We're setting up a remote handling rig. The operator wears a headset, an arm tracker and a force-feedback glove, and I need the robot end of it: a small six-axis arm with a five-finger right hand, on a column that bolts to a bench. The control side exists already. We'd build about five a year for labs and demos, indoors and dry. It's a mid-priced research machine: good drives are worth paying for, an industrial robot's price isn't.

It has to hold 0.3 kg in the palm, for example a fruit or a jar up to 75 mm across, at 350 mm from the shoulder. It should work anywhere in the half circle in front of it and turn the palm from down to up. Things are handed to it or stand on a table 320 mm above the bench. To keep up with the operator we want 90°/s at the base and shoulder, 120°/s at the elbow and 180°/s at the wrist. The hand should be about the size of a large adult's, with every finger following its own finger in the glove. The operator must feel a touch of half a newton at each fingertip, and how hard each joint is working.

The bench has four M8 holes on a 160 mm square. Power is 12 V, 420 W at most. The computer talks RS-485 and stays on after a stop. The stop button has two separate loops, and one stuck contact must not keep the arm alive. When the power goes, the arm may sink, but the hand must not hit the bench. One person has to carry it between labs, so keep it under 7.5 kg with everything that bolts down. A technician must be able to change a drive or a fuse with hand tools.

The designer's answer:

**What 0.3 kg at arm's length asks**

The worst steady case is the arm level and straight. The grip is 172 + 90 + 131 = 393 mm from the shoulder. The payload asks 0.3 × 9.81 × 0.393 = 1.16 N m there. The hand, estimated at 0.45 kg and centred about 360 mm out, adds 1.6 N m, and the rest of the arm about 1.4 N m: 4.2 N m in all. Every gram in the hand costs the most, so the fingers are hollow and the hand holds only the drives it needs.

Two other cases set the structure: a hand that runs into something while a drive stalls, and a power cut at any pose.

**Drives at the joints**

Motors in the column with belts or cables would lighten the arm, but six axes of routing through two roll joints is much work for five machines a year. I put bought bus servos at the joints. Each reports angle, current and temperature, so the glove gets its joint loads without extra sensors. They drive directly, since a further reduction would cost speed.

Steady torque is a fifth of stall:

- Shoulder: one large servo gives 2.12 N m and fails, so two face each other and give 4.24 N m against 4.2.
- Elbow: about 1.7 N m against 2.12.
- Upper-arm roll, with the elbow bent square and the forearm out sideways: about 1.8 against 2.12.
- Wrist: 0.39 for the payload and 0.43 for the hand, 0.82 N m against 0.82.
- Forearm roll, with the wrist bent 60° and turned sideways: about 0.8 against 0.82.
- Base: its axis is vertical, so it only accelerates. Reaching 90°/s in 0.2 s takes about 1 N m against 2.12.

Shoulder, wrist and forearm roll have no steady reserve. Accelerating draws on their peaks of 21.2 and 4.1 N m.

**Keeping the weight off the servo outputs**

The base turns in two 40 × 50 × 6 bearings. Its servo drives through a sliding acetal cross that floats along the axis, so the output carries torque alone. At the shoulder each horn is bolted to a hub in a 30 × 37 × 4 bearing, and the milled frame clamps both hubs.

For the upper-arm roll, one ring bearing round the arm would have to clear a servo whose rounded tail corner reaches 47 mm off the axis: a bore of 94 mm or more. Instead the frame is a C with a post at each end. The roll servo lies in its window, and two 6 × 13 × 5 bearings, 75.5 mm apart, carry the arm. A bent channel passes over the front post and joins the two bulkheads.

The forearm has no length for two bearings, so one crossed-roller ring takes its moment. Elbow and wrist are spanned by plates, with the horn on one side and an acetal idler on the other.

**A column high enough for a power cut**

The servos have no brakes, and brakes would add weight along the arm. So I let it sink. The frame meets a ring of 90 Shore A rubber on the column head about 10° below level; 12° allows for its squeeze. The elbow is then 430 − 172 sin 12° − 13 cos 12° = 381.5 mm above the bench. From the elbow to the nose of the longest straight finger is at most 95 + 267 = 362 mm, which leaves about 19 mm. The tube is 357 mm long for this reason; at 300 mm the fingers would strike the bench. Backward, the frame meets a steel stop pin 5° past its range.

The tube is aluminium, 80 × 100 with 3 mm walls. The same tube in steel, 1,026 mm² × 357 mm less two hatches of 58 × 110 mm, would add 328 cm³ × 5.15 g/cm³ = 1.7 kg and break the mass limit. The foot is 8 mm steel, 200 mm square, with the bench's four holes.

**One servo and two links per finger**

Three fingers on one drive would save two servos, but they couldn't follow the glove one by one. Tendons pull one way only, and their friction hides the grip force. So a micro servo in the palm pushes a steel link that turns the first phalanx, and a second link inside the phalanx curls the tip. The crank is 6 mm and the lever 7 mm, so the knuckle gets 0.23 N m steady and 1.17 N m at stall. The tip curls about 0.7° for each degree of the phalanx, so the pad, 80 mm from the knuckle and 27.5 mm from the joint, gets 0.23 / (0.080 + 0.7 × 0.0275) = 2.3 N steady on a straight finger, and 12 N at stall.

The crank stays over 30° from dead centre, which limits the link to 1.0 / (0.006 × sin 30°) = 333 N. Cross walls and pockets in the palm take this thrust; the screws only keep servos and knuckle blocks in place. The thumb has one servo for its swing and one for its bend.

A rubber pad forms the palm side of each tip and bears on a film force sensor through a small land. The sensor reads from 0.2 N.

**Making five a year**

No plastic part earns a mould. Housings, palm and fingers are printed in ABS filament; the long face panel is PETG, because ABS would lift from the bed. Printing also gives the palm its walls and the fingers their hollows. The palm prints open side up, so its layers run along the hand and the wrist's bending doesn't pull them apart.

Bearing seats need true bores, so hubs and turntable are turned, and frame, yoke, pedestals and bulkheads milled, in 6061. Cheeks, channel, bracket and plates are laser-cut 5052, two of them bent. Finger links are laser-cut stainless with reamed eyes, since play at a 6 mm crank is magnified at the tip. The fingertip and thumb pads are pressed in rubber, the one exception to "no moulds", because they wrap round the nose. Servos, bearings, sensors, finger pins, sockets and clips are bought.

**Power, stop and leads**

All thirteen servos stalled draw 5 × 4.4 + 2 × 2.3 + 6 × 0.88 = 31.9 A, inside 35 A. The column's board splits this into two rails, each with a 20 A fuse and two relays in series. One stop loop holds both first relays and the other both second relays, so one welded contact keeps nothing alive. The dropped relays put a resistor across the rails, and the motors brake as generators.

Leads run outside in a spiral wrap, 12 mm thick as far as the upper arm and thinner beyond, held by a split gland and three clips. Nothing slides; loops between the clips follow the joints. The base loop hangs beside the column, off the wall with the service covers, and needs 150 mm free there.

**Assembly and service**

Shoe and column go on the foot, then the electrics, then the head with its bearings and base servo as one unit. The yoke follows, and the frame drops into it with its three servos. Forearm and elbow are built apart, then joined by the cheeks and the channel. The finished harness is laid in before the forearm's far half closes. The hand follows, and its back shell and the service covers close last. Two hatches reach the column's fuses and plugs, the hand's are under its back shell, and every servo has its own lead, so each can be changed with hand tools.

**Against the brief**

- 0.3 kg in the palm: to be tested. It balances on paper with nothing spare. The hand has to be weighed before release: above 0.45 kg it must get lighter, or shoulder, forearm roll and wrist need stronger servos. Held in the fingertips, the same load exceeds the steady ratings.
- 350 mm reach: met, 393 mm.
- 75 mm objects: the hand is laid out round an 83 mm ball; grip to be tested.
- Half circle: met at 350 mm, since the base turns ±90°. At one end the arm stands over the cable loop, so the hand can't reach down close to the column there. The brief doesn't need that spot: things are handed over or stand at 320 mm, and the loop sags from a gland at 306 mm. That its outer bend stays below 320 mm over the base's whole turn is to be tested.
- Palm down to up: met only with the elbow nearly straight, where the two rolls of 90° add up. With the elbow well bent, it is missed. The forearm roll must turn its 180° from palm down to palm up, instead of 90° to each side; the cable loop at the elbow has to be laid out anew for that and tested.
- Table at 320 mm: to be tested. With the upper arm level, the elbow bent 23° and the wrist bent back as far, the palm comes to the right height, but the thumb's tip passes close over the table. A 75 mm fruit needs the palm 8 mm lower than the 83 mm ball does, so the thumb's path, or a tilt of the hand, has to be worked out. The hand can't pick from the bench itself.
- Speeds: to be tested under load.
- Hand size: missed in length and thickness. The palm is 89 mm wide, but from its heel to the straight middle fingertip the hand measures about 236 mm, where a large adult's has about 210, because the finger servos lie in the palm. They also make it about 65 mm thick, against about 33 mm. Can you work with 26 mm more length and twice the thickness, or is a new hand worth paying for, with its servos in the forearm and tendons whose friction hides the grip force?
- Every finger on its own: met, each has its own drive.
- Touch of 0.5 N: to be tested, since the pad's glued edge takes a share.
- Joint loads: met, from servo current.
- Bench holes, RS-485, 420 W: met; all servos stalled draw 383 W.
- One stuck contact: met on paper; the board's circuit is to be tested.
- Computer on after a stop: met, it keeps its own supply.
- Hand clear of the bench: met on paper, by just under 20 mm. The sinking speed, estimated at 65°/s, is to be tested. A table under the hand catches it sooner, at that speed; whether the fingers bear this is still to be calculated.
- Under 7.5 kg: met. The estimate is 6.1 kg, or about 6.7 kg with all prints counted solid.
- Hand tools: met.
- Cost: not costed; drives, machined parts and boards must be priced before the design is released.

Two weak spots remain. A stalled grip comes close to the strength of the printed palm, so the servos' current limit must protect it; its value still has to be calculated from the palm's weakest section. And the frame closes on the column head; that nip is padded, not guarded, so hands stay away while the arm has power. People hand things to this arm, and it also sinks without power, so a guard must keep fingers out of the nip at every angle of shoulder and base. Its shape has to be worked out, and it may cost some downward swing.

To the buyer: the model that follows still lacks the guard and the new forearm roll. The guard holds up the release because fingers are at risk, and the roll because your brief asks for it.

design.py (build123d, millimetres) builds the pieces and their assembly, and ends with product, the parts list, where each made piece names the folder of its shop programs. Its other words: bodies: what moves as one, the first standing still; joins: how the copies of a body hold; joints: a tree, each at 0 in the pose drawn; loose: taken away before the rest moves; loops: pins that close a linkage; cables: drawn only; order: each copy with the way it comes from, and how far; show: about six seconds of the product at work; stands: false if it is held, hung or bolted down; mounted: what a wall, door or bench holds; prop: only held or worked on; yearly: how many are made in a year; spec: the ratings, loads, sizes and flows of such a product; drives: what moves each axis; tools: tool points with their payload; tolerances: datums, sizes and fits that matter, by piece. Part 1 of 4:

FILE: design.py
"""Teleoperated six-axis arm with a five-finger right hand, on a bench column.

Every link has its own frame: X toward the hand, Y toward the thumb side, Z up.
"""
import cmath
import math
from functools import cache
from typing import NamedTuple

from build123d import *


# ---------------------------------------------------------------- axes and pose
SHOULDER_Z = 430  # height above the bench
ELBOW_X, ELBOW_Z = 172, -13  # from the shoulder, along and across the upper arm
ROLL_RISE = 31  # forearm roll axis above the elbow
WRIST_X = 90
SWING_Y, SWING_Z = 38, -8.5  # thumb swing axis
THUMB_X, THUMB_Z = 86, -54  # thumb bend axis, below the swing axis
THUMB_SLOPE = 35  # the straight thumb against the swing axis
FINGER_SLOPE = 20  # straight fingers against the hand's axis
SHOULDER_POSE, ELBOW_POSE, WRIST_POSE, SWING_POSE, THUMB_POSE = 26.5, 19.5, 7, 69.7, 7
ROLL_RANGE, SHOULDER_RANGE, ELBOW_RANGE, WRIST_RANGE = (-90, 90), (-10, 110), (0, 110), (-60, 60)
SWING_RANGE, THUMB_RANGE, FINGER_RANGE = (0, 90), (0, 60), (0, 85)

X, Y, Z = Vector(1, 0, 0), Vector(0, 1, 0), Vector(0, 0, 1)
BASE = Rot(0, 0, 180)
SHOULDER = BASE * Pos(0, 0, SHOULDER_Z)
UPPER = SHOULDER * Rot(0, -SHOULDER_POSE, 0)
ELBOW = UPPER * Pos(ELBOW_X, 0, ELBOW_Z)
FORE = ELBOW * Rot(0, ELBOW_POSE, 0) * Pos(0, 0, ROLL_RISE)
HAND = FORE * Pos(WRIST_X, 0, 0) * Rot(0, WRIST_POSE, 0)
SWING = HAND * Pos(0, SWING_Y, SWING_Z) * Rot(90 - SWING_POSE, 0, 0)
THUMB_JOINT = Pos(THUMB_X, 0, THUMB_Z) * Rot(0, THUMB_SLOPE, 0)
THUMB = SWING * THUMB_JOINT * Rot(0, -THUMB_POSE, 0)

# ---------------------------------------------------------------- standard sizes
SHEET, THIN_SHEET, BEND_R = 2.5, 1.5, 2.5
LEAD_IN = 0.3
SLIDE_FIT = 0.04  # taken off a spigot
RUNNING_FIT = 0.03  # a reamer's oversize round a bought pin
BEARING_FIT = 0.01  # a k5 seat under an inner ring, a K7 bore round an outer one
PRINT_PLAY, PUSH_FIT = 0.3, 0.1  # across a printed pocket, and across one that must not shake
SEAM_W, SEAM_DEPTH = 1.2, 0.5  # a seam in a printed cover
PITCH = {2: 0.4, 2.5: 0.45, 3: 0.5, 4: 0.7, 5: 0.8, 6: 1, 10: 1, 12: 1, 25: 1.5}  # M10 to M25: connector threads
CLEARANCE = {2: 2.4, 2.5: 2.9, 3: 3.4, 4: 4.5, 5: 5.5, 6: 6.6, 8: 9}
HEADS = {  # diameter, height, key
    "ISO4762": {2: (3.8, 2, 1.5), 2.5: (4.5, 2.5, 2), 3: (5.5, 3, 2.5), 4: (7, 4, 3)},
    "ISO7380": {2.5: (4.7, 1.4, 1.5), 3: (5.7, 1.65, 2)},
    "ISO7045": {2: (4, 1.6, 2), 6: (12, 4.6, 6.8)},
    "TAPPING": {2: (3.8, 1.66, 2)},
    "ISO10642": {2.5: (5.6, 1.55, 1.5), 3: (6.72, 1.86, 2), 4: (8.96, 2.48, 2.5), 5: (11.2, 3.1, 3)},
}
BEARINGS = {"6708": (40, 50, 6), "6706": (30, 37, 4), "686": (6, 13, 5), "CRB3005": (30, 41, 5)}  # bore, outside, width


def at(point, out=Z, across=None):
    """A place whose z points out of a face."""
    return Location(Plane(point, z_dir=out) if across is None else Plane(point, x_dir=across, z_dir=out))


def ring(place, d, count, start=0):
    return [place * Rot(0, 0, start + 360 * k / count) * Pos(d / 2, 0, 0) for k in range(count)]


def raised(places, by):
    return [p * Pos(0, 0, by) for p in places]


def within(frame, places):
    return [frame * p for p in places]


class Bore(NamedTuple):
    """A hole that runs from its mouth toward the place's -z."""
    place: Location
    d: float
    depth: float
    kind: str = "drill"  # drill, flat (flat-bottomed), ream or tap
    through: bool = True
    sink: float = 0  # diameter of a 90 degree countersink

    @property
    def core(self):
        return self.d - PITCH[self.d] if self.kind == "tap" else self.d

    @property
    def drilled(self):
        """Depth of the full diameter: a blind tap or reamer needs room under its tip."""
        return self.depth + (0 if self.through else {"tap": 3 * PITCH.get(self.d, 0), "ream": 1}.get(self.kind, 0))


def clear(places, m, depth, sunk=False):
    return [Bore(p, CLEARANCE[m], depth, sink=HEADS["ISO10642"][m][0] if sunk else 0) for p in places]


def tapped(places, m, depth, through=False):
    return [Bore(p, m, depth, "tap", through) for p in places]


def reamed(places, d, depth, through=True, lead_in=False):
    return [Bore(p, d, depth, "ream", through, (d + 2 * LEAD_IN) * lead_in) for p in places]


def drilled(places, d, depth):
    return [Bore(p, d, depth) for p in places]


def recess(places, d, depth):
    return [Bore(p, d, depth, "flat", False) for p in places]


# Cases, horns, corner holes, buses and ratings are those of catalogue bus servos; the places of side holes and sockets are assumed
class Servo(NamedTuple):
    """Output axis z, front face at z = 0, tail toward +x."""
    width: float
    nose: float
    tail: float
    depth: float
    horn_d: float
    horn: float  # horn face above the case
    horn_circle: float
    horn_holes: int
    horn_m: float
    case_m: float  # none in a plastic case, whose corner holes take tapping screws
    corners: tuple  # holes in the front and back faces: x at the nose, x at the tail, y
    sides: tuple = ()  # holes in both long sides: (x, depth below the front)

    def face_holes(self, back=False):
        return [at((x, s * self.corners[2], -self.depth * back), -Z if back else Z) for x in self.corners[:2] for s in (1, -1)]

    def side_holes(self, side):
        return [at((x, side * self.width / 2, -deep), side * Y) for x, deep in self.sides]

    def horn_ring(self, count=None, start=0):
        return ring(Pos(0, 0, self.horn), self.horn_circle, count or self.horn_holes, start)

    def socket(self, end):
        """Four ways (RS-485) in each end of a metal case, three (TTL) in each side of a plastic one."""
        if self.case_m:
            return at((self.tail if end > 0 else -self.nose, 0, -self.depth / 2), end * X, Z)
        return at((self.tail / 2, end * self.width / 2, 3.5 - self.depth), end * Y, X)

    @property
    def idler(self):
        return at((0, 0, -self.depth), -Z)

    @property
    def case_holes(self):
        corners = self.face_holes() + self.face_holes(True)
        if self.case_m:
            return tapped(corners + self.side_holes(1) + self.side_holes(-1), self.case_m, SERVO_THREAD) + tapped([self.idler], 3, SERVO_THREAD + 1)
        return recess(corners, TAPPING_PILOT, SERVO_THREAD + 1.5) + recess([self.idler], STUB_D + 2 * RUNNING_FIT, STUB + 0.2)


SERVO_THREAD, HORN_SUNK, HORN_PILOT, SERVO_SOCKET, TAPPING_PILOT = 5.5, 3, 7, 4, 1.6
STUB_D, STUB = 8, 2  # the micro size's own idler disc, as large as its horn, turns in the back of the case
LARGE = Servo(33.5, 13.75, 44.75, 44, 26, 2.5, 22, 8, 2.5, 2.5, (-10.5, 41.5, 13.5), ((6, 12), (6, 32), (38, 12), (38, 32)))
SMALL = Servo(28.5, 11.25, 35.25, 34, 20.5, 2.5, 16, 8, 2, 2.5, (-8, 32, 11), ((4, 11), (28, 23), (4, 23), (28, 11)))
MICRO = Servo(20, 9.5, 24.5, 23, 16, 3, 12, 4, 2, 0, (-7.5, 22.5, 8))

# Idler opposite the horns of elbow and wrist: an acetal bush in the bracket runs on a pin on the servo's back
IDLER_D, IDLER_LENGTH, IDLER_HEAD_D, IDLER_HEAD = 8, 5.3, 14, 1.4
BUSH_D, BUSH_FLANGE_D, BUSH_FLANGE, IDLER_GAP = 11, 18, 2.2, 2.5  # the bush floats 0.3 each way, so a bent fork can't bind

# ---------------------------------------------------------------- column
FOOT, FOOT_T, FOOT_R, BENCH_SQUARE, SHOE_SQUARE = 200, 8, 20, 160, 60
COLUMN_X, COLUMN_R = 80, 5
COLUMN_Y, COLUMN_WALL, COLUMN_H = 100, 3, 357  # so high that the hand hangs clear of the bench when the power is off
COLUMN_TOP, NEAR_WALL = FOOT_T + COLUMN_H, COLUMN_Y / 2
PLUG_X, PLUG_Y = COLUMN_X - 2 * COLUMN_WALL - 0.2, COLUMN_Y - 2 * COLUMN_WALL - 0.2  # what enters the tube
SHOE_T, SHOE_WINDOW = 12, (46, 72, 14)
HEAD_T, HEAD_REGISTER, HEAD_SCREW_DROP, HEAD_Y, HEAD_LIP, HEAD_THROAT = 9, 2, 9, 60, 2, 47
HEAD_TOP = COLUMN_TOP + HEAD_T
# Without power the frame sinks onto a ring of 90 Shore A rubber, at any turn of the base; the head's corners and the turntable's rim stay clear of it
HEAD_BOSS, BUFFER_D, BUFFER_T, BUFFER_SUNK = 58, COLUMN_X, 8, 7
BUFFER_Z = HEAD_TOP - BUFFER_SUNK
PANEL_W, PANEL_TOP, PANEL_R, PANEL_T, PANEL_BEVEL = 56, HEAD_TOP - 26, 17, 4, 2.6
PANEL_BOTTOM, PANEL_FOOT_SCREW, PANEL_SLEEVE = 90, 118, (6.4, 9)
HATCH_W, HATCH_H, HATCH_Z, HATCH_R, COVER_W, COVER_LAP = 58, 110, (87, 225), 6, 69, 9
PANEL_SCREWS = [at((x, NEAR_WALL + PANEL_T, z), Y) for x, z in ((11.5, PANEL_TOP - 92), (-11.5, PANEL_TOP - 92), (0, PANEL_TOP - 117), (0, PANEL_FOOT_SCREW))]
CARRIER_W, CARRIER_WINDOW, STANDOFF = 64, (-19, 19, 132, 217, 6), 12
CARRIER_Y = NEAR_WALL - COLUMN_WALL
POWER_BOARD, POWER_BOARD_Z, BOARD_T = (66, 200), 178, 1.6
POWER_BOARD_HOLES = [(x, y) for x in (26, -26) for y in (92, 34, -92)]
MAIN_FUSES, FUSE_PEG = [(-21, -70), (21, -70)], 2.4  # their holders' pegs pass through the board
SOCKET_Y, INLET_Z, STOP_Z, BUS_Z, GLAND_X, GLAND_Z = -18, 45, 100, 121, 16, HEAD_TOP - 68
BUNDLE_D, ELBOW_BUNDLE_D, HAND_LEAD_D = 12, 8, 4
CLIP_T, CLIP_W, CLIP_FOOT = 1.2, 8, 5.5  # from the screw to the bundle's side

FOOT_SCREWS = [at((x, y, 0), -Z) for x in (-SHOE_SQUARE / 2, SHOE_SQUARE / 2) for y in (-SHOE_SQUARE / 2, SHOE_SQUARE / 2)]
BENCH_BOLTS = [at((x, y, 0), -Z) for x in (-BENCH_SQUARE / 2, BENCH_SQUARE / 2) for y in (-BENCH_SQUARE / 2, BENCH_SQUARE / 2)]
SHOE_SCREWS = [at((s * COLUMN_X / 2, y, FOOT_T + SHOE_T / 2), s * X) for s in (1, -1) for y in (-16, 16)]
HEAD_SCREWS = [at((s * COLUMN_X / 2, y, COLUMN_TOP - HEAD_SCREW_DROP), s * X) for s in (1, -1) for y in (-23, 23)]
INLET, BUS_SOCKET, STOP_SOCKET = (at((-COLUMN_X / 2, SOCKET_Y, z), -X) for z in (INLET_Z, BUS_Z, STOP_Z))
GLAND = at((GLAND_X, -NEAR_WALL, GLAND_Z), -Y, X)
SOCKET_NUT, GLAND_NUT = 3, 4.5
HATCHES = [Pos(0, 0, z) for z in HATCH_Z]
COVER_SCREWS = [at((s * (HATCH_W / 2 - HATCH_R), -NEAR_WALL - THIN_SHEET, t * (HATCH_H + COVER_LAP) / 2), -Y) for s in (1, -1) for t in (-1, 1)]
HATCH_SCREWS = [h * s for h in HATCHES for s in COVER_SCREWS]
BOARD_POSTS = [at((x, CARRIER_Y, POWER_BOARD_Z + y), -Y) for x, y in POWER_BOARD_HOLES]
CLINCH_NUTS = raised([p * Rot(180, 0, 0) for p in PANEL_SCREWS], PANEL_T + COLUMN_WALL + SHEET)
POWER_BOARD_PLACE = at((0, CARRIER_Y - STANDOFF, POWER_BOARD_Z), -Y, X)

# Base axis: turntable in two 6708 bearings, servo under the head
# Both stacks stand proud by more than the rings' width tolerance: the base retainer clamps the outer rings in their H7 bore, the drive disc the inner ones.
# The inner spacer is shorter by the bearings' axial play, which sets them back to back without shake; both spacers are faced closely, for nothing yields in this stack.
SPINDLE_D, BASE_SEAT_D, BASE_BEARING_W = BEARINGS["6708"]
SPACER, INNER_LAND, BASE_NIP, BASE_PLAY, SPACER_BAND = 5, 43, 0.3, 0.05, 0.02
BEARING_A_Z = HEAD_TOP - HEAD_LIP - BASE_BEARING_W
BEARING_B_Z = BEARING_A_Z - SPACER - BASE_BEARING_W
STACK_BOTTOM, SPINDLE_END = BEARING_B_Z - SPACER, BEARING_B_Z + BASE_NIP
HEAD_BOTTOM = STACK_BOTTOM + BASE_NIP
BASE_RETAINER, BASE_RETAINER_T, BASE_RETAINER_SQUARE = (56, 56, 6), 5, 42
TABLE_D, TABLE_TOP, TABLE_T, TABLE_BORE, TABLE_FLOOR, DISC_PILOT, DISC_T, PILOT_H = 48, HEAD_TOP + 6, 5.5, 28, 12, 14, 5, 2
DISC_Z, DISC_CIRCLE, DOWEL_D, DISC_DOWEL, DISC_DOWEL_DEPTH = BEARING_B_Z - DISC_T, 30, 4, 10, 5.5
# The servo's plate seats flat on two legs of the head, and clamps nothing. The horn drives the disc through an Oldham coupling,
# whose cross slides on both tongues and floats along the axis, so that the horn takes torque alone
CROSS_D, CROSS_T, CROSS_FLOAT, TONGUE_W, TONGUE_H = 42, 12, 0.5, 8, 4
HORN_HUB_D, HORN_HUB_T, HORN_HUB_BOSS, HORN_HUB_CONE, LEG_X = 40, 5, 2, 32, 28.5
CROSS_Z = DISC_Z - CROSS_FLOAT - CROSS_T
HORN_HUB_Z = CROSS_Z - CROSS_FLOAT
BASE_HORN_Z = HORN_HUB_Z - HORN_HUB_T
BASE_SERVO_Z = BASE_HORN_Z - LARGE.horn
BASE_SERVO, LEG_BOTTOM = at((0, 0, BASE_SERVO_Z), Z, Y), BASE_SERVO_Z + SHEET
SERVO_PLATE = [(-36, -25, 4), (36, -25, 4), (36, 25, 4), (18, 46, 4), (-18, 46, 4), (-36, 25, 4)]
PLATE_SCREWS = [at((x, y, BASE_SERVO_Z), -Z) for x in (-32.5, 32.5) for y in (-19, 19)]
BASE_SERVO_SCREWS = raised(within(BASE_SERVO, LARGE.face_holes()), SHEET)
BASE_RETAINER_SCREWS = [at((s * BASE_RETAINER_SQUARE / 2, t * BASE_RETAINER_SQUARE / 2, STACK_BOTTOM - BASE_RETAINER_T), -Z) for s in (1, -1) for t in (1, -1)]
DISC_SCREWS = ring(at((0, 0, DISC_Z), -Z, X), DISC_CIRCLE, 4, 45)
DISC_DOWEL_HOLE = at((0, DISC_CIRCLE / 2, SPINDLE_END), -Z)
BASE_HORN_SCREWS = ring(Pos(0, 0, HORN_HUB_Z), LARGE.horn_circle, 4, 45)

# ---------------------------------------------------------------- shoulder (origin on its axis)
# Each servo's horn is bolted to a hub, which runs in a 6706 bearing in a pedestal; the frame clamps both hubs, and a dowel clocks them
# The pedestals and servos sit in clearance holes, and are tightened last with the bearings pushed against the hubs' flanges.
FRAME_T = 16
PIVOT_D, PIVOT_SEAT_D, PIVOT_BEARING_W = BEARINGS["6706"]
PEDESTAL_Y, PEDESTAL_R, PEDESTAL_THROAT, PEDESTAL_ROWS = (9, 15), 21, 35, (-40, -26)
PIVOT_LAND, PIVOT_FLANGE, PIVOT_SPIGOT, PIVOT_BORE, PIVOT_GAP, SHOULDER_HORN_Y = 32, 1.2, 14, 9, 0.3, 14
DOWEL_LENGTH = 24
STOP_PIN_D, STOP_PIN_LENGTH, STOP_PIN_Z = 5, 32, -23.5  # captive between the servos; the frame's tail meets it 5 degrees past the range
SHOULDER_SIDES = [at((0, 0, 0), s * Y, X) for s in (1, -1)]
SHOULDER_SERVOS = [at((0, s * (SHOULDER_HORN_Y + LARGE.horn), 0), -s * Y, -Z) for s in (1, -1)]
SHOULDER_BACK = SHOULDER_HORN_Y + LARGE.horn + LARGE.depth
PIVOT_SCREWS = ring(at((0, 0, FRAME_T / 2), -Z, X), LARGE.horn_circle, 4, 45)
YOKE_WALL, YOKE_BOTTOM, YOKE_FLOOR, YOKE_STEP, YOKE_TOP = 2.5, TABLE_TOP - SHOULDER_Z, -45, -21, -1
YOKE_X, YOKE_Y, YOKE_INSIDE = LARGE.width / 2 + YOKE_WALL, SHOULDER_BACK - 0.5, LARGE.width + 0.1
YOKE_SLOT, YOKE_BAY = 2 * PEDESTAL_Y[0], 2 * PEDESTAL_Y[1] + 6  # between the walls: for the frame, and for the pedestals' heads
YOKE_SCREWS = [Pos(0, 0, YOKE_FLOOR) * Rot(0, 0, a + half) * Pos(18, 0, 0) for half in (0, 180) for a in (55, 90, 125)]
SHOULDER_SERVO_SCREWS = raised([s * p for s in SHOULDER_SERVOS for side in (1, -1) for p in LARGE.side_holes(side)], YOKE_WALL)
PEDESTAL_SCREWS = [at((s * YOKE_X, y * (PEDESTAL_Y[1] + PEDESTAL_Y[0]) / 2, z), s * X) for y in (1, -1) for s in (1, -1) for z in PEDESTAL_ROWS]
HOUSING_X, HOUSING_CROWN, HOUSING_FLARE, HOUSING_WALL, HOUSING_FACE, HOUSING_SEAM_Z = 23, 0.5, 28, 1.8, 2.5, -22
HOUSING_BOTTOM, HOUSING_INNER_Y, HOUSING_Y = YOKE_BOTTOM + 0.5, 8.6, SHOULDER_BACK + HOUSING_FACE
HOUSING_SCREWS = raised(within(SHOULDER_SERVOS[0], LARGE.face_holes(True)[2:]), HOUSING_FACE)
CAP_D, CAP_T, CAP_SPIGOT = 27, 2.4, 20

# ---------------------------------------------------------------- upper arm (origin on the shoulder axis)
ROOT_R, ROOT_TOP, REAR_POST, FRONT_POST, FRAME_END, WINDOW_Z, FRAME_BOTTOM, POST_TOP = 20, 22, 41.5, 95.5, 113, -31, -47, 21
PINCH_X, PINCH_LEDGE, SLIT = -12.5, 15, 3  # the clamp round the hubs
FRAME_TAIL = [(-5.5, ROOT_TOP, 3), (-5.5, PINCH_LEDGE, 3.2), (-21, PINCH_LEDGE, 1), (-22, 13, 0.5), (-17.3, 10.8, 3.2), (-28.6, -ROOT_R, ROOT_R)]
FRAME_OUTLINE = [(23.5, -ROOT_R, 3.5), (25, -28, 6), (37, FRAME_BOTTOM, 4), (FRAME_END, FRAME_BOTTOM, 1.5), (FRAME_END, POST_TOP, 3), (FRONT_POST, POST_TOP, 1.5),
                 (FRONT_POST, WINDOW_Z, 4), (REAR_POST, WINDOW_Z, 4), (REAR_POST, 6, 1), (34.5, 6, 3.5), (34.5, ROOT_TOP, 2), *FRAME_TAIL]
# The roll pins are pressed in up to their collars, and the bearings slide on: a screw clamps the front one, the rear one floats
ROLL_PIN_D, ROLL_SEAT_D, ROLL_BEARING_W = BEARINGS["686"]
ROLL_SHANK, ROLL_PRESS, ROLL_SLIDE, ROLL_COLLAR_D, ROLL_FLOAT, ROLL_NIP, WASHER_T = 9, 0.04, 0.02, 7.8, 0.3, 0.2, 0.5
ROLL_SEAT, ROLL_THROAT, POST_SCREW_GRIP = ROLL_SEAT_D - BEARING_FIT, 11, 8
ROLL_SERVO = at((FRONT_POST - LARGE.horn, 0, 0), X, Z)
REAR_BULKHEAD = (43, FRONT_POST - LARGE.horn - LARGE.depth)
FRONT_BULKHEAD = (118.5, 125.5)
REAR_WINDOW, FRONT_WINDOWS = (-11, 11, 12, 42, 5), [(-14.5, 14.5, 11, 44, 5), (-14.5, 14.5, -30.5, -11, 5)]
CHEEK_Y = LARGE.depth / 2 + LARGE.horn
CHANNEL_Y, CHANNEL_START, CHANNEL_END, CHANNEL_TOP, CHANNEL_EDGE, CHANNEL_CORNER = CHEEK_Y + SHEET, 42, 146, 51.5, 24, 3
UNDER_CHANNEL, CHEEK_BOTTOM, CHEEK_R = CHANNEL_TOP - SHEET, -35, 16
CHANNEL_ROWS, CHEEK_ROWS = (29.5, 39), (-27, 1)
CHEEK_SEAM, ENGRAVED = (FRONT_BULKHEAD[0], 154, -5.8, -5.2), 0.3
CHEEK_OUTLINE = [(FRONT_BULKHEAD[0], CHEEK_BOTTOM, 3), (144, CHEEK_BOTTOM, 3), (148.5, ELBOW_Z - CHEEK_R, 3), (198, ELBOW_Z - CHEEK_R, CHEEK_R),
                 (164, 33, 10), (CHANNEL_END, 35, 3), (CHANNEL_END - 3, 45, 2), (FRONT_BULKHEAD[0], 45, 2)]
ROLL_PINS = [at((x, 0, 0), X) for x in (REAR_POST, FRAME_END)]
REAR_PIN = (REAR_BULKHEAD[0] - REAR_POST - ROLL_FLOAT, ROLL_BEARING_W + ROLL_FLOAT)  # lengths of collar and journal
FRONT_PIN = (FRONT_BULKHEAD[0] - FRAME_END, ROLL_BEARING_W - ROLL_NIP)
ROLL_BEARINGS = [at((x, 0, 0), X) for x in (REAR_BULKHEAD[0], FRONT_BULKHEAD[0])]
ROLL_WASHER = ROLL_BEARINGS[1] * Pos(0, 0, ROLL_BEARING_W)
PINCH_SCREW = at((PINCH_X, 0, PINCH_LEDGE))
POST_SCREWS = [at((FRONT_POST + POST_SCREW_GRIP, 0, 0), X, Z) * Rot(0, 0, a) * Pos(LARGE.horn_circle / 2, 0, 0) for a in (22.5, -22.5, 157.5, -157.5)]
ROLL_SERVO_SCREWS = raised(within(ROLL_SERVO, LARGE.face_holes(True)), REAR_BULKHEAD[1] - REAR_BULKHEAD[0])
REAR_CHANNEL_SCREWS, FRONT_CHANNEL_SCREWS = ([at((sum(b) / 2, s * (CHANNEL_Y + SHEET), z), s * Y) for s in (1, -1) for z in CHANNEL_ROWS] for b in (REAR_BULKHEAD, FRONT_BULKHEAD))
CHEEK_SCREWS = [at((sum(FRONT_BULKHEAD) / 2, s * CHANNEL_Y, z), s * Y) for s in (1, -1) for z in CHEEK_ROWS]
CHANNEL_CLIP_SCREW = at((108, CHANNEL_Y + SHEET + CLIP_T, 30.5), Y, Z)
CLIP_NUT = CHANNEL_CLIP_SCREW * Rot(180, 0, 0) * Pos(0, 0, CLIP_T + SHEET)
ELBOW_SCREWS = ring(at((ELBOW_X, CHANNEL_Y, ELBOW_Z), Y, X), LARGE.horn_circle, LARGE.horn_holes)

# ---------------------------------------------------------------- elbow and forearm (origin on the roll axis, above the elbow)
ELBOW_SERVO = at((0, LARGE.depth / 2, -ROLL_RISE), Y, Z)
# A crossed-roller ring takes the forearm's moment. It stands proud of its seat and of the hub's journal, so that retainer and hub clamp it
HUB_D, RING_SEAT_D, RING_BEARING_W = BEARINGS["CRB3005"]
MOUNT_EDGE, MOUNT_X, MOUNT_FACE, MOUNT_Y, MOUNT_INSIDE, MOUNT_BOTTOM = 9.5, 26, 30, 24, LARGE.depth + 0.1, -48  # a channel astride the elbow servo
FIN_Y, FIN_BOTTOM, FIN_TOP = 18, 19, 32
MOUNT_WINDOW, HORN_ROOM = (-18, 18, MOUNT_BOTTOM + 4, -19, 4), LARGE.horn_d + 1
RING_X, RING_T, RING_Y, RING_Z, RING_THROAT, RING_NIP, HUB_LAND, HUB_PILOT = 31, 6, 22.5, 25, 38, 0.15, 33, 10
RING_FACE = RING_X + RING_T
RETAINER_X, RETAINER_SIZE = RING_FACE + RING_NIP, (44, 44, 9)
RING_BEARING_X, HUB_FACE = RETAINER_X - RING_BEARING_W, RETAINER_X + THIN_SHEET
HUB_BACK = RING_BEARING_X + RING_NIP
FOREARM_SERVO = at((HUB_FACE + SMALL.horn, 0, 0), -X, -Z)
WRIST_SERVO = at((WRIST_X, SMALL.depth / 2, 0), Y, -Z)
MOUNT_SCREWS = [at((LARGE.corners[2], s * MOUNT_Y, x - ROLL_RISE), s * Y) for s in (1, -1) for x in LARGE.corners[:2]]
HUB_SCREWS = ring(at((HUB_FACE, 0, 0), X, Z), 22, 4)
ROLL_HORN_SCREWS = ring(at((HUB_BACK, 0, 0), -X, Z), SMALL.horn_circle, 4, 45)  # driven through the carrier before the elbow servo goes in
RETAINER_SCREWS = [at((HUB_FACE, y, z), X) for y in (-18, 18) for z in (-15, 15)]
SHELL_Y, SHELL_WALL, SHELL_SEAM = 25, 1.8, 0.25  # the halves bear on ring and servos, not on each other
FOREARM_OUTLINE = [(RING_X, -48, 2), (107, -38, 2), (107, -30, 1), (104, -26, 1), (104, -13, 2), (78, -13, 10), (76, 14, 8), (80.5, 22, 3), (80.5, 29, 1.5),
                   (37.5, 33, 1.5), (37.5, 27.5, 1), (RING_X, 27.5, 1)]
ROOF_END = 78  # the roof ends short of the side walls, clear of the wrist bracket when the hand is bent fully back
FOREARM_ROOM = [(RING_FACE + 3, -27.2, 0), (RING_X + 2, -27.2, 1), (RING_X + 2, -45.9, 1), (105.2, -36.4, 0.3), (105.2, -29, 0), (110, -29, 0), (110, 35, 0),
                (ROOF_END, 35, 0), (ROOF_END, 27.4, 0), (RING_FACE + 3, 30.9, 2)]
RING_SCREWS = [at((RING_X + RING_T / 2, SHELL_Y, z), Y) for z in (-21, 21)]
FOREARM_BOSS, WRIST_BOSS, LEAD_SLOT = 8, 6, (57, 71, 17, 24, 2)  # the slot passes a servo plug
FOREARM_SERVO_SCREWS = [at((HUB_FACE + SMALL.horn + deep, SMALL.width / 2 + FOREARM_BOSS, -x), Y) for x, deep in SMALL.sides[:2]]
FOREARM_CLIP_SCREW = at((48, SHELL_Y + CLIP_T, 11), Y, Z)
WRIST_SERVO_SCREWS = [at((WRIST_X + s * SMALL.corners[2], SMALL.depth / 2 + WRIST_BOSS, -SMALL.corners[1]), Y) for s in (1, -1)]

# ---------------------------------------------------------------- hand (origin on the wrist axis)
HEEL_X, SEAM_Z, SKIN, THIN_SKIN, WALL, SIDE_LEAN = 30, 19, 1.8, 1.3, 2.2, 2.5
BRACKET_Y, BRACKET_R, WEB_BOTTOM, WEB_TOP, WEB_HOLE = SMALL.depth / 2 + SMALL.horn, 15, 2, 22, 10
BRACKET_BEND_X = HEEL_X - SHEET - BEND_R
BRACKET_ARM = [(-BRACKET_R, -BRACKET_R, BRACKET_R), (BRACKET_BEND_X - 1.5, -BRACKET_R, 4), (BRACKET_BEND_X - 1.5, WEB_BOTTOM, 1), (BRACKET_BEND_X, WEB_BOTTOM),
               (BRACKET_BEND_X, WEB_TOP), (20, WEB_TOP, 6), (-BRACKET_R, 12, BRACKET_R)]
WEB_Z = (WEB_BOTTOM + WEB_TOP) / 2
WEB_SCREWS = [at((HEEL_X - SHEET, y, WEB_Z + z), -X) for y in (-11.5, 11.5) for z in (-5, 5)]  # on a 25 circle
WRIST_SCREWS = ring(at((0, BRACKET_Y + SHEET, 0), Y, X), SMALL.horn_circle, 4)
HAND_ROWS = [  # x, half width, underside on the thumb side and the far side, crease, crown
    (30, 31, -16, -16, 25, 29.5), (45, 35, -15, -18, 28.5, 34), (60, 39.5, -14, -20, 34.5, 41), (75, 42.5, -12, -20, 39, 49), (90, 44, -9, -18, 40.5, 53),
    (105, 44.5, -7, -16, 41, 54), (120, 44.5, -4, -12, 41, 52.5), (135, 44, -1.5, -5.5, 40.5, 49), (150, 43.5, 0, -2, 39, 44), (165, 43, 1, 0, 35, 37)]
SHELL_END, PALM_END, RUN_ON = 150, HAND_ROWS[-1][0], 0.3
HEEL_T, HEEL_RIB_Y = 7, 13  # the heel is a beam between the long walls, and two full-height ribs tie it to the cross walls
SPINE_PAD = 5  # square seats for the standing servos
WRIST_NOTCH = [(25, 2), (36, 2), (44, -3), (44, -25), (25, -25)]  # takes the forearm's lip when the wrist bends down
NOTCH_WALL = [(25, 4), (36.8, 4), (46, -1.8), (46, -25), (25, -25)]
THUMB_ROOT_GAP = [(HEEL_X - 2, 25), (57, 27.5, 5), (61, 50), (HEEL_X - 2, 50)]  # in the back shell, seen from above
THENAR_Y, THENAR_END, SHELF_Z = SHELL_Y + 0.6, 68, 16
# A sleeve holds the swing servo over its whole length. Its ends are slotted for horn and idler, and its corner keeps clear of the thumb's swing
SLEEVE_Y, SLEEVE_BOTTOM, SLEEVE_END, SLEEVE_SLOT, PLUG_WINDOW = SWING_Y + 14, SWING_Z - 7.5, 2.6, MICRO.horn_d + 0.6, (11, 5.4, 1.5)
SWING_SLEEVE = [(THENAR_Y, SLEEVE_BOTTOM), (SLEEVE_Y - 2.2, SLEEVE_BOTTOM), (SLEEVE_Y, SWING_Z - 3, 12), (SLEEVE_Y, SEAM_Z, 3), (THENAR_Y, SEAM_Z)]
SWING_HORN_X, SWING_ARM_R, SWING_ARM_T = 62, 9.5, 4
SWING_SERVO = at((SWING_HORN_X - MICRO.horn, SWING_Y, SWING_Z), X, Z)
SWING_SERVO_SCREWS = raised(within(SWING_SERVO, MICRO.face_holes(True)[2:]), SLEEVE_END)
SWING_IDLER_X = SWING_HORN_X - 2 * MICRO.horn - MICRO.depth
WRIST_PLUG, PLUG_LUG_R, PLUG_LUG_T, PLUG_THREAD, PLUG_NUT = at((HEEL_X, 37, 26.5), -X, Y), 8, 3.5, 7, 2.5
GUARD_Y = (40, 42.5)
GUARD_X, GUARD_TOP, GUARD_SLANT, GUARD_GAP = 133.5, 36.8, 30, 0.4
GUARD_FOOT = GUARD_X + (GUARD_TOP - SEAM_Z) * math.tan(math.radians(GUARD_SLANT))
GUARD = [(GUARD_FOOT, SEAM_Z), (GUARD_FOOT, 10), (150, 12, 8), (172, 22, 8), (172, 35.5, 8), (150, GUARD_TOP), (GUARD_X, GUARD_TOP, 1.5)]
GUARD_ROOM = [(GUARD_FOOT - GUARD_GAP, SEAM_Z), (160, SEAM_Z), (160, GUARD_TOP + GUARD_GAP), (GUARD_X - 1.6 * GUARD_GAP, GUARD_TOP + GUARD_GAP, 1.5)]
INDEX_RAIL = [(THENAR_END, 13), (GUARD_X + 3, 13), (GUARD_X + 3, 30), (GUARD_X - 8, 25), (THENAR_END + 14, 25), (THENAR_END - 6, SEAM_Z), (THENAR_END, SEAM_Z)]  # ties the highest pocket back
INDEX_GUSSET = [(126, 13), (136, 13), (136, 28)]  # on its other side
SHELL_TAB_X, SHELL_TAB_Y, SHELL_TAB_Z, SHELL_POST_TOP, POST_D, POST_H = 110, (37.9, 41), 24, 26, 6.5, 6
SHELL_RIM, SHELL_RIM_Z = 3.5, 28  # fills the corner under the back shell's rear edge
SHELL_SIDE_SCREWS = [at((SHELL_TAB_X, s * (SHELL_TAB_Y[1] + 2), SHELL_TAB_Z), s * Y) for s in (1, -1)]
SHELL_TOP_SCREWS = [at((51, s * HEEL_RIB_Y, SHELL_POST_TOP + 5), Z) for s in (-1, 1)]
HAND_BOARD, HAND_BOARD_X, HAND_BOARD_Z, HAND_BOARD_HOLES = (42, 48), 113, 29, 28
HAND_BOARD_POSTS = [at((HAND_BOARD_X + s * HAND_BOARD_HOLES / 2, 0, HAND_BOARD_Z)) for s in (1, -1)]
PAD_T, PALM_PAD, PALM_PAD_R = 2, (42, 24), 8
PALM_PAD_PLACE = at((117, 10, -7.4), -Z, X) * Rot(4, 13, 0)  # lies along the palm, so that a grip can't slide its load toward the wrist
APPLE_D, APPLE, APPLE_WAY = 83, (131, 9.3, -49), Vector(-1, -1, -1)

# Thumb: its hollow base turns round the swing servo and holds the bend servo
THUMB_BASE_Y, THUMB_CLEAR, THUMB_HEEL = 13.5, 14.5, SWING_IDLER_X - SWING_ARM_T
THUMB_BASE = [(THUMB_HEEL, -THUMB_CLEAR, 0), (THUMB_HEEL, -24, 4), (46, -42, 12), (56, -62, 5), (81.2, -66, 3), (95.7, -45.4, 3), (85, -22, 6), (74, -THUMB_CLEAR, 5)]
THUMB_RELIEF, THUMB_RELIEF_D = at((0, THENAR_Y - SWING_Y, -SWING_Z), -Y), 94  # round the wrist axis: the forearm's lip passes the heel of the fully swung thumb
THUMB_SERVO = THUMB_JOINT * at((0, MICRO.depth / 2, 0), Y, -X)
THUMB_WALL = THUMB_BASE_Y - MICRO.depth / 2
THUMB_SERVO_SCREWS = raised(within(THUMB_SERVO, MICRO.face_holes()[2:] + MICRO.face_holes(True)[2:]), THUMB_WALL)
THUMB_LEAD_WAY = (MICRO.tail + 3, MICRO.tail + 13, -3, 4, 3)
THUMB_PLUG_WAY = (-20, 6, -3.35, 3.65, 1.5)  # open from the mouth to past the socket: the servo goes in plugged, and the plug stays in reach
SWING_SCREWS = ring(at((SWING_HORN_X + SWING_ARM_T, 0, 0), X, Z), MICRO.horn_circle, 4)
SWING_IDLER_SCREWS = ring(at((SWING_IDLER_X - SHEET, 0, 0), -X, Z), MICRO.horn_circle, 2)
THUMB_FORK = MICRO.depth / 2 + MICRO.horn
THUMB_SCREWS = ring(at((0, THUMB_FORK + SHEET, 0), Y, X), MICRO.horn_circle, 4)
THUMB_IDLER_SCREWS = ring(at((0, -THUMB_FORK - SHEET, 0), -Y, X), MICRO.horn_circle, 2)
THUMB_RING, THUMB_EYE = 17.5, 6  # the round seat on each side of the joint, and the hole in it over the horn's centre screw
THUMB_ROWS = [(-13, 19, -12.5, 15), (4, 19, -13, 20), (15, 18, -13, 20), (26, 15, -14, 17), (36, 12, -13.5, 13.5), (52, 9, -11, 8)]  # x, half width, back, pad side
THUMB_CHEEK = [(THUMB_CLEAR, -10), (-3, -10, 8), (-11.5, -4, 6), (-11.5, 7, 7), (-1, 16.5, 12), (THUMB_CLEAR, 16.5)]  # blunts the edges of the fork
THUMB_FAR_CHEEK = [(-11.5, 17.3), (THUMB_CLEAR, 8.3), (THUMB_CLEAR, 30), (-11.5, 30)]  # relieved beside the pad
THUMB_PAD = Rot(42, 0, 0) * Pos(33, 0, 9.5) * Rot(0, 15, 0)  # turned inward, to face the middle of the palm
THUMB_PAD_ROWS, THUMB_PAD_STEP = [(-17, 13, -4, 4), (-7, 12.3, -7.6, 7.6), (3, 10.6, -8, 8), (19.5, 8, -5, 5)], 3

# Fingers: a link from the servo horn turns the first phalanx, a second link crosses inside it and curls the tip
FINGER_W, FINGER_SKIN, FORK_W, LUG_W, LINK_SLOT = 16, 1.4, 10, 9.4, 2.1
PHALANX, KNUCKLE_R, JOINT_R, LUG_R = 52, 10.5, 9, 4.5
SHORT_TIP, LONG_TIP = 44, 52
TIP_ROOT, TIP_NOSE = 12, 6.5  # hollow between these ends, to spare the wrist; the sensor's way opens it to both sides
PIN_D, PIN_SEAT, INNER_PIN = 2, 1.97, 8  # the knurl that holds each pin in the plastic is not drawn
PIN_BORE = PIN_D + RUNNING_FIT  # reamed: the short levers magnify any play
LEVER = cmath.rect(7, math.radians(155))  # drive pin on the first phalanx
ANCHOR = cmath.rect(4.5, math.radians(-140))  # coupling link's pin on the knuckle block
CURL = cmath.rect(6, math.radians(132))  # coupling link's pin on the tip
COUPLER = round(abs(PHALANX + CURL - ANCHOR * cmath.rect(1, math.radians(FINGER_SLOPE))), 1)
LINK_W, EYE_R, CRANK_EYE_R, CRANK_PIN_D, LINK_GAP = 3, 2.6, 3.2, 3, 0.15
CRANK_BORE = CRANK_PIN_D + RUNNING_FIT
GUIDE_EYE_R = 3.5  # the knuckle block's slot keeps each drive link in the middle of its pin; the little finger's link comes from above, and only its eye reaches in
# Each knuckle block is pushed into a pocket as high as its link's line: shoulders ahead and a wall behind take the thrust, and the screws only keep it down
BLOCK_BACK, BLOCK_FRONT, BLOCK_BOTTOM, BLOCK_TOP, BLOCK_W, LINK_FLOOR = -24, -17, -9, 4, 13, -4
POCKET_BACK, POCKET_FRONT, POCKET_FLOOR, LINK_WAY, LANE = BLOCK_BACK - PUSH_FIT - WALL, -13.8, 5.5, 3, 10
BLOCK_LUG = [(BLOCK_FRONT, BLOCK_BOTTOM), (POCKET_FRONT, BLOCK_BOTTOM), (POCKET_FRONT + 3, -5.5, 2), (-4, -7, 3), (0, -LUG_R), (0, 2.5), (BLOCK_FRONT, BLOCK_TOP)]
BLOCK_SLOT = [(BLOCK_BACK, LINK_FLOOR), (-9, LINK_FLOOR), (-9, -10), (10, -10), (10, 10), (BLOCK_BACK, 10)]  # for both links
PHALANX_ROOM = [(-12, -12), (17, -12), (15.5, -9.7), (15.5, -7.4), (PHALANX - 14, -7.4), (PHALANX - 15, -12), (PHALANX + 12, -12), (PHALANX + 12, 12),
                (PHALANX - JOINT_R - 0.8, 12), (PHALANX - JOINT_R - 0.8, 7), (9, 7), (9, 12), (-12, 12)]  # a fork at each end and a tunnel between
TIP_LUG = [(-JOINT_R, -JOINT_R, JOINT_R), (8, -JOINT_R, 8), (JOINT_R + 2, -7), (JOINT_R + 2, 7.5), (8, JOINT_R, 8), (-JOINT_R, JOINT_R, JOINT_R)]
TIP_SLOT = [(-12, -12), (-3, -12), (5.5, 2), (5.5, 12), (-12, 12)]  # for the coupling link
BLOCK_SCREWS = [at(((BLOCK_BACK + BLOCK_FRONT) / 2, y, BLOCK_TOP)) for y in (-3.7, 3.7)]
PHALANX_HOLLOW = [(5.5, -8.6, 2), (PHALANX - 5, -7.6, 2), (PHALANX - 5, 7.4, 2), (5.5, 8.6, 2)]
# A rubber pad is the palm side, flanks and nose of each tip. It stands on a film sensor by a land, clear of the plastic, and hinges on its glued back edge
PAD_MIDDLE, PAD_BACK, PAD_PROUD, PAD_GAP, PAD_LAND = 16.5, 16, 0.8, 0.8, (23, 6.5, 1)  # the middle is measured from the nose
SENSOR, SENSOR_T = (26, 9, 1), 0.4
SENSOR_WAY = (-PAD_BACK, -SENSOR[0] / 2 + 0.6, -2.4, 2.4, 0.6)  # passes the sensor's plug


def meet(a, from_a, b, from_b):
    """Where two links meet, to the left of the line from a to b; points are x + iz."""
    span = abs(b - a)
    along = (from_a**2 - from_b**2 + span**2) / (2 * span)
    return a + (b - a) / span * complex(along, math.sqrt(from_a**2 - along**2))


class Finger(NamedTuple):
    name: str
    y: float
    knuckle: complex
    pose: float
    tip: float
    servo_axis: complex
    drive_length: float  # keeps the crank about 35 degrees from its dead centres at both ends of the range
    side: int  # the servo lies on this side of the link
    tail: Vector

    def point(self, p):
        return Vector(p.real, self.y, p.imag)

    def frame(self, origin, way):
        return Pos(self.point(origin)) * Rot(0, -math.degrees(cmath.phase(way)), 0)

    def link(self, a, b):
        return self.frame(a, b - a) * Pos(0, THIN_SHEET / 2, 0) * Rot(90, 0, 0)

    @property
    def way(self):
        return cmath.rect(1, -math.radians(FINGER_SLOPE + self.pose))

    @property
    def lever(self):
        return self.knuckle + LEVER * self.way

    @property
    def crank(self):
        return meet(self.servo_axis, MICRO.horn_circle / 2, self.lever, self.drive_length)

    @property
    def joint(self):
        return self.knuckle + PHALANX * self.way

    @property
    def curl(self):
        return meet(self.knuckle + ANCHOR, COUPLER, self.joint, abs(CURL))

    @property
    def block(self):
        return Pos(self.point(self.knuckle))

    @property
    def phalanx(self):
        return self.frame(self.knuckle, self.way)

    @property
    def fingertip(self):
        return self.frame(self.joint, (self.curl - self.joint) / CURL)

    @property
    def servo(self):
        return at(self.point(self.servo_axis) + self.side * (THIN_SHEET / 2 + LINK_GAP + MICRO.horn) * Y, -self.side * Y, self.tail)

    @property
    def horn(self):
        return at(self.servo.position, -self.side * Y, self.point(self.crank) - self.point(self.servo_axis))

    @property
    def case(self):
        """The servo's box in the hand: its lowest and its highest corner."""
        ends = [(self.servo * Pos(c)).position for c in ((-MICRO.nose, -MICRO.width / 2, 0), (MICRO.tail, MICRO.width / 2, -MICRO.depth))]
        return [Vector(*(pick(pair) for pair in zip(*ends))) for pick in (min, max)]

    @property
    def screw_grip(self):
        return abs(self.servo.position.Y) - MICRO.depth + WALL / 2 if self.tail == -Z else WALL

    @property
    def servo_screws(self):
        """In the two upper corners of the servo's back."""
        return raised([p for p in within(self.servo, MICRO.face_holes(True)) if p.position.Z > self.servo_axis.imag], self.screw_grip)


INDEX = Finger("index", 30, 162 + 27j, 12, SHORT_TIP, 79 + 24j, 83, -1, -Z)
MIDDLE = Finger("middle", 10, 168 + 19j, 24, LONG_TIP, 116 + 13.5j, 53.2, 1, -X)
RING = Finger("ring", -10, 157 + 12j, 26, SHORT_TIP, 105 + 3.5j, MIDDLE.drive_length, -1, -X)
LITTLE = Finger("little", -30, 141 + 9j, 41, SHORT_TIP, 68 + 20j, 73, 1, -Z)
FINGERS = [INDEX, MIDDLE, RING, LITTLE]

def cradles():
    """Walls that rise from the palm's floor, as (x0, x1, y0, y1, top). Each servo stands on two ribs between two cross walls, which take its link's force"""
    (index, index_top), (middle, middle_top), (ring_low, ring_top), (little, little_top) = (f.case for f in FINGERS)
    gap, plug = PRINT_PLAY / 2, 10.5  # a gap beside the spine passes the standing servos' plugs
    return [(little.X - WALL, index_top.X, -WALL / 2, WALL / 2, index_top.Z + 1),
            *((HEEL_X + HEEL_T, low.X - gap, y - WALL / 2, y + WALL / 2, WEB_TOP) for y, low in ((HEEL_RIB_Y, index), (-HEEL_RIB_Y, little))),
            (index.X - gap - WALL, index.X - gap, 0, THENAR_Y + WALL, INDEX.servo_axis.imag), (index.X - 14, index.X - gap, THENAR_Y, THENAR_Y + WALL, INDEX.servo_axis.imag),
            (index_top.X + gap, middle.X - gap, plug, 45, SEAM_Z), (middle_top.X + gap, middle_top.X + gap + WALL, middle.Y, 45, MIDDLE.servo_axis.imag),
            (little.X - gap - WALL, little.X - gap, little.Y, 0, LITTLE.servo_axis.imag), (HEEL_X, little.X - gap, little.Y, little.Y + WALL, SEAM_Z),
            (little_top.X + gap, ring_low.X - gap, -45, -plug, ring_top.Z),
            *((low.X - WALL, high.X + WALL, y - THIN_SKIN / 2, y + THIN_SKIN / 2, low.Z) for low, high in (f.case for f in FINGERS) for y in (low.Y + 3, high.Y - 6)),
            # the knuckles' pockets, and the three ribs that tie them back
            *((f.knuckle.real + POCKET_BACK, f.knuckle.real + POCKET_FRONT, f.y - LANE - 5 * (f is LITTLE), f.y + LANE, f.knuckle.imag + BLOCK_TOP) for f in FINGERS),
            (index_top.X, MIDDLE.knuckle.real + BLOCK_BACK, -THIN_SKIN / 2, THIN_SKIN / 2, MIDDLE.knuckle.imag + BLOCK_TOP),
            (middle_top.X + gap, INDEX.knuckle.real + POCKET_BACK, INDEX.y - LANE, INDEX.y - LANE + WALL, MIDDLE.servo_axis.imag),
            (ring_top.X + WALL, RING.knuckle.real + POCKET_BACK, RING.y - LANE, RING.y - LANE + WALL, LITTLE.knuckle.imag + BLOCK_TOP)]


def pad_place(length):
    return at((length - PAD_MIDDLE, 0, -2.7), -Z, X) * Rot(0, 9, 0)


def tip_rows(length, proud=0):
    """x, half width, pad side, back. Both tips end alike, and take the same pad."""
    ends = [(length - 25.5, 7.7, -9, 7.6), (length - 14, 7.2, -8.5, 5.6), (length + proud, 5.8, -3.8, 2.8)]
    return [(JOINT_R + 0.5, FINGER_W / 2, -JOINT_R, JOINT_R), *((x, half + proud * 0.75, low - proud, high) for x, half, low, high in ends)]


# ---------------------------------------------------------------- holes of each machined piece
FOOT_HOLES = clear(FOOT_SCREWS, 5, FOOT_T, True) + clear(BENCH_BOLTS, 8, FOOT_T)
SHOE_HOLES = (tapped(raised(FOOT_SCREWS, -FOOT_T), 5, SHOE_T, True) + tapped(raised(SHOE_SCREWS, (PLUG_X - COLUMN_X) / 2), 4, 9))
COLUMN_HOLES = (clear(SHOE_SCREWS + HEAD_SCREWS, 4, COLUMN_WALL, True) + clear(raised(PANEL_SCREWS, -PANEL_T), 6, COLUMN_WALL)
                + tapped([BUS_SOCKET, STOP_SOCKET], 12, COLUMN_WALL, True) + tapped([INLET, GLAND], 25, COLUMN_WALL, True)
                + tapped(raised(HATCH_SCREWS, -THIN_SHEET), 3, COLUMN_WALL, True))
COVER_HOLES = clear(COVER_SCREWS, 3, THIN_SHEET)
HEAD_HOLES = (tapped(raised(PLATE_SCREWS, -SHEET), 3, 7) + tapped(raised(BASE_RETAINER_SCREWS, -BASE_RETAINER_T - BASE_NIP), 3, 8)
              + tapped(raised(HEAD_SCREWS, (PLUG_X - COLUMN_X) / 2), 4, 9))
BASE_RETAINER_HOLES = clear(BASE_RETAINER_SCREWS, 3, BASE_RETAINER_T)
CARRIER_HOLES = drilled(CLINCH_NUTS, 8.7, SHEET) + drilled(raised(BOARD_POSTS, SHEET), 4.2, SHEET)
SERVO_PLATE_HOLES = clear(PLATE_SCREWS, 3, SHEET) + clear(BASE_SERVO_SCREWS, 2.5, SHEET)
TABLE_HOLES = (tapped(raised(DISC_SCREWS, -DISC_T - BASE_NIP), 3, 8) + reamed([DISC_DOWEL_HOLE], DOWEL_D - 0.02, DISC_DOWEL_DEPTH, False, True)
               + tapped([Pos(0, 0, TABLE_TOP - YOKE_FLOOR) * p for p in YOKE_SCREWS], 3, 6))
DISC_HOLES = clear(DISC_SCREWS, 3, DISC_T, True) + reamed(raised([DISC_DOWEL_HOLE], DISC_T + BASE_NIP), DOWEL_D + RUNNING_FIT, DISC_T)
HORN_HUB_HOLES = clear(BASE_HORN_SCREWS, 2.5, HORN_HUB_T, True)
YOKE_HOLES = clear(YOKE_SCREWS, 3, YOKE_FLOOR - YOKE_BOTTOM, True) + clear(SHOULDER_SERVO_SCREWS, 2.5, YOKE_WALL) + clear(PEDESTAL_SCREWS, 3, YOKE_WALL)
PEDESTAL_HOLES = (tapped(raised(PEDESTAL_SCREWS[:4], -YOKE_WALL), 3, 6.5)
                  + reamed([at((0, PEDESTAL_Y[1], STOP_PIN_Z), Y)], STOP_PIN_D + RUNNING_FIT, PEDESTAL_Y[1] - PEDESTAL_Y[0], lead_in=True))
PIVOT_HOLES = (clear(PIVOT_SCREWS, 2.5, SHOULDER_HORN_Y - FRAME_T / 2, True)
               + reamed([at((LARGE.horn_circle / 2, 0, FRAME_T / 2), -Z)], DOWEL_D + RUNNING_FIT, SHOULDER_HORN_Y - FRAME_T / 2, lead_in=True))
PINCH_HOLES = clear([PINCH_SCREW], 4, PINCH_LEDGE - SLIT / 2) + tapped([at((PINCH_X, 0, -SLIT / 2))], 4, 16, True)
ROLL_PIN_HOLES = reamed(ROLL_PINS[1:], ROLL_PIN_D, FRAME_END - FRONT_POST, lead_in=True) + reamed(ROLL_PINS[:1], ROLL_PIN_D, ROLL_SHANK + 0.5, False, True)
FRAME_HOLES = (reamed([at((LARGE.horn_circle / 2, -FRAME_T / 2, 0), -Y)], DOWEL_D - 0.02, FRAME_T, lead_in=True)
               + recess(raised(POST_SCREWS, FRAME_END - FRONT_POST - POST_SCREW_GRIP), 5, FRAME_END - FRONT_POST - POST_SCREW_GRIP) + clear(POST_SCREWS, 2.5, POST_SCREW_GRIP))
FRONT_PIN_HOLES = tapped([Pos(0, 0, sum(FRONT_PIN))], 3, 6.5)
REAR_BULKHEAD_HOLES = clear(ROLL_SERVO_SCREWS, 2.5, REAR_BULKHEAD[1] - REAR_BULKHEAD[0], True) + tapped(raised(REAR_CHANNEL_SCREWS, -SHEET), 3, 6.5)
FRONT_BULKHEAD_HOLES = tapped(raised(FRONT_CHANNEL_SCREWS, -2 * SHEET) + raised(CHEEK_SCREWS, -SHEET), 3, 6.5)
CHANNEL_HOLES = clear(REAR_CHANNEL_SCREWS + FRONT_CHANNEL_SCREWS, 3, SHEET) + drilled(raised([CHANNEL_CLIP_SCREW], -CLIP_T), 4.2, SHEET)
CHEEK_HOLES = (clear(raised(FRONT_CHANNEL_SCREWS[:2], -SHEET) + CHEEK_SCREWS[:2], 3, SHEET) + clear(ELBOW_SCREWS, 2.5, SHEET)
               + reamed([at((ELBOW_X, CHANNEL_Y, ELBOW_Z), Y)], BUSH_D, SHEET, lead_in=True))
MOUNT_HOLES = (clear(MOUNT_SCREWS, 2.5, MOUNT_Y - MOUNT_INSIDE / 2, True) + tapped(raised(HUB_SCREWS, RING_BEARING_X - HUB_FACE), 3, RING_BEARING_X - MOUNT_X, True)
               + drilled([p * Rot(180, 0, 0) for p in raised(ROLL_HORN_SCREWS, RING_NIP)], 4.3, RING_BEARING_X - MOUNT_X)
               + reamed([at((RING_BEARING_X, 0, 0), X)], HUB_PILOT, RING_BEARING_X - MOUNT_X, lead_in=True))
RING_HOLES = (tapped(raised(RETAINER_SCREWS, RING_FACE - HUB_FACE), 2, RING_T, True)
              + tapped([at((p.position.X, s * RING_Y, p.position.Z), s * Y) for p in RING_SCREWS for s in (1, -1)], 3, 6.5))
RETAINER_HOLES = clear(RETAINER_SCREWS, 2, THIN_SHEET)
HUB_HOLES = clear(HUB_SCREWS, 3, HUB_FACE - HUB_BACK, True) + clear(ROLL_HORN_SCREWS, 2, HUB_FACE - HUB_BACK)
BRACKET_HOLES = (clear(WRIST_SCREWS, 2, SHEET) + reamed([at((0, -BRACKET_Y - SHEET, 0), -Y)], BUSH_D, SHEET)
                 + clear([p * Rot(180, 0, 0) for p in raised(WEB_SCREWS, -SHEET)], 3, SHEET) + drilled([at((HEEL_X, 0, WEB_Z), X)], WEB_HOLE, SHEET))


def across(p, width):
    """The mouth of a hole along Y through something of that width, at p = x + iz."""
    return at((p.real, width / 2, p.imag), Y)


BLOCK_HOLES = reamed([across(0j, LUG_W)], PIN_BORE, LUG_W) + reamed([across(ANCHOR, LUG_W)], PIN_SEAT, LUG_W)
PHALANX_HOLES = reamed([across(p, FINGER_W) for p in (0j, LEVER, PHALANX + 0j)], PIN_SEAT, FINGER_W)
TIP_HOLES = reamed([across(0j, LUG_W)], PIN_BORE, LUG_W) + reamed([across(CURL, LUG_W)], PIN_SEAT, LUG_W)


def link_holes(length, first=PIN_BORE):
    return reamed([Pos(0, 0, THIN_SHEET)], first, THIN_SHEET) + reamed([Pos(length, 0, THIN_SHEET)], PIN_BORE, THIN_SHEET)


# ---------------------------------------------------------------- features, used inside BuildPart
def outline(corners):
    """A face through corners (u, v) or (u, v, radius)."""
    points, runs = [Vector(*c[:2]) for c in corners], []
    for k, corner in enumerate(corners):
        here, r = points[k], corner[2] if len(corner) > 2 else 0
        back, ahead = (points[k - 1] - here).normalized(), (points[(k + 1) % len(points)] - here).normalized()
        half = math.radians(back.get_angle(ahead)) / 2
        runs.append((here + back * (r / math.tan(half)), here + (back + ahead).normalized() * (r / math.sin(half) - r), here + ahead * (r / math.tan(half))))
    edges = []
    for run, after in zip(runs, runs[1:] + runs[:1]):
        if (run[0] - run[2]).length > 1e-6:
            edges.append(Edge.make_three_point_arc(*run))
        if (run[2] - after[0]).length > 1e-6:
            edges.append(Edge.make_line(run[2], after[0]))
    return Face(Wire(edges))


def oblong(u0, u1, v0, v1, r=0):
    return [(u0, v0, r), (u1, v0, r), (u1, v1, r), (u0, v1, r)]


def centred(u, v, r=0):
    return oblong(-u / 2, u / 2, -v / 2, v / 2, r)


def mirrored(half):
    """Corners of an outline that is symmetric about u = 0."""
    return half + [(-c[0], *c[1:]) for c in reversed(half)]


def inset(corners, wall):
    """The corners of the room inside an anticlockwise outline."""
    points, room = [complex(*c[:2]) for c in corners], []
    for before, here, after, corner in zip(points[-1:] + points[:-1], points, points[1:] + points[:1], corners):
        a, b = (here - before) / abs(here - before), (after - here) / abs(after - here)
        p = here + 1j * wall * (a + b) / (1 + (a * b.conjugate()).real)
        room.append((p.real, p.imag, max(corner[2] - wall, 1)))
    return room


def along_x(corners, x0, x1, mode=Mode.ADD):
    return extrude(Plane.YZ.offset(x0) * outline(corners), amount=x1 - x0, dir=X, mode=mode)


def along_y(corners, y0, y1, mode=Mode.ADD):
    return extrude(Plane.XZ.offset(-y0) * outline(corners), amount=y1 - y0, dir=Y, mode=mode)


def along_z(corners, z0, z1, mode=Mode.ADD, place=Location()):
    return extrude(place * Pos(0, 0, z0) * outline(corners), amount=z1 - z0, dir=place.z_axis.direction, mode=mode)


def turned(profile, places=(Location(),), mode=Mode.ADD):
    """Revolves (radius, z) corners about the z of each place."""
    solid = Solid.revolve(Plane.XZ * outline(profile), 360, Axis.Z)
    return add([p * solid for p in places], mode=mode)


def boss(places, d, z0, z1, mode=Mode.ADD):
    return turned([(0, z0), (d / 2, z0), (d / 2, z1), (0, z1)], places, mode)
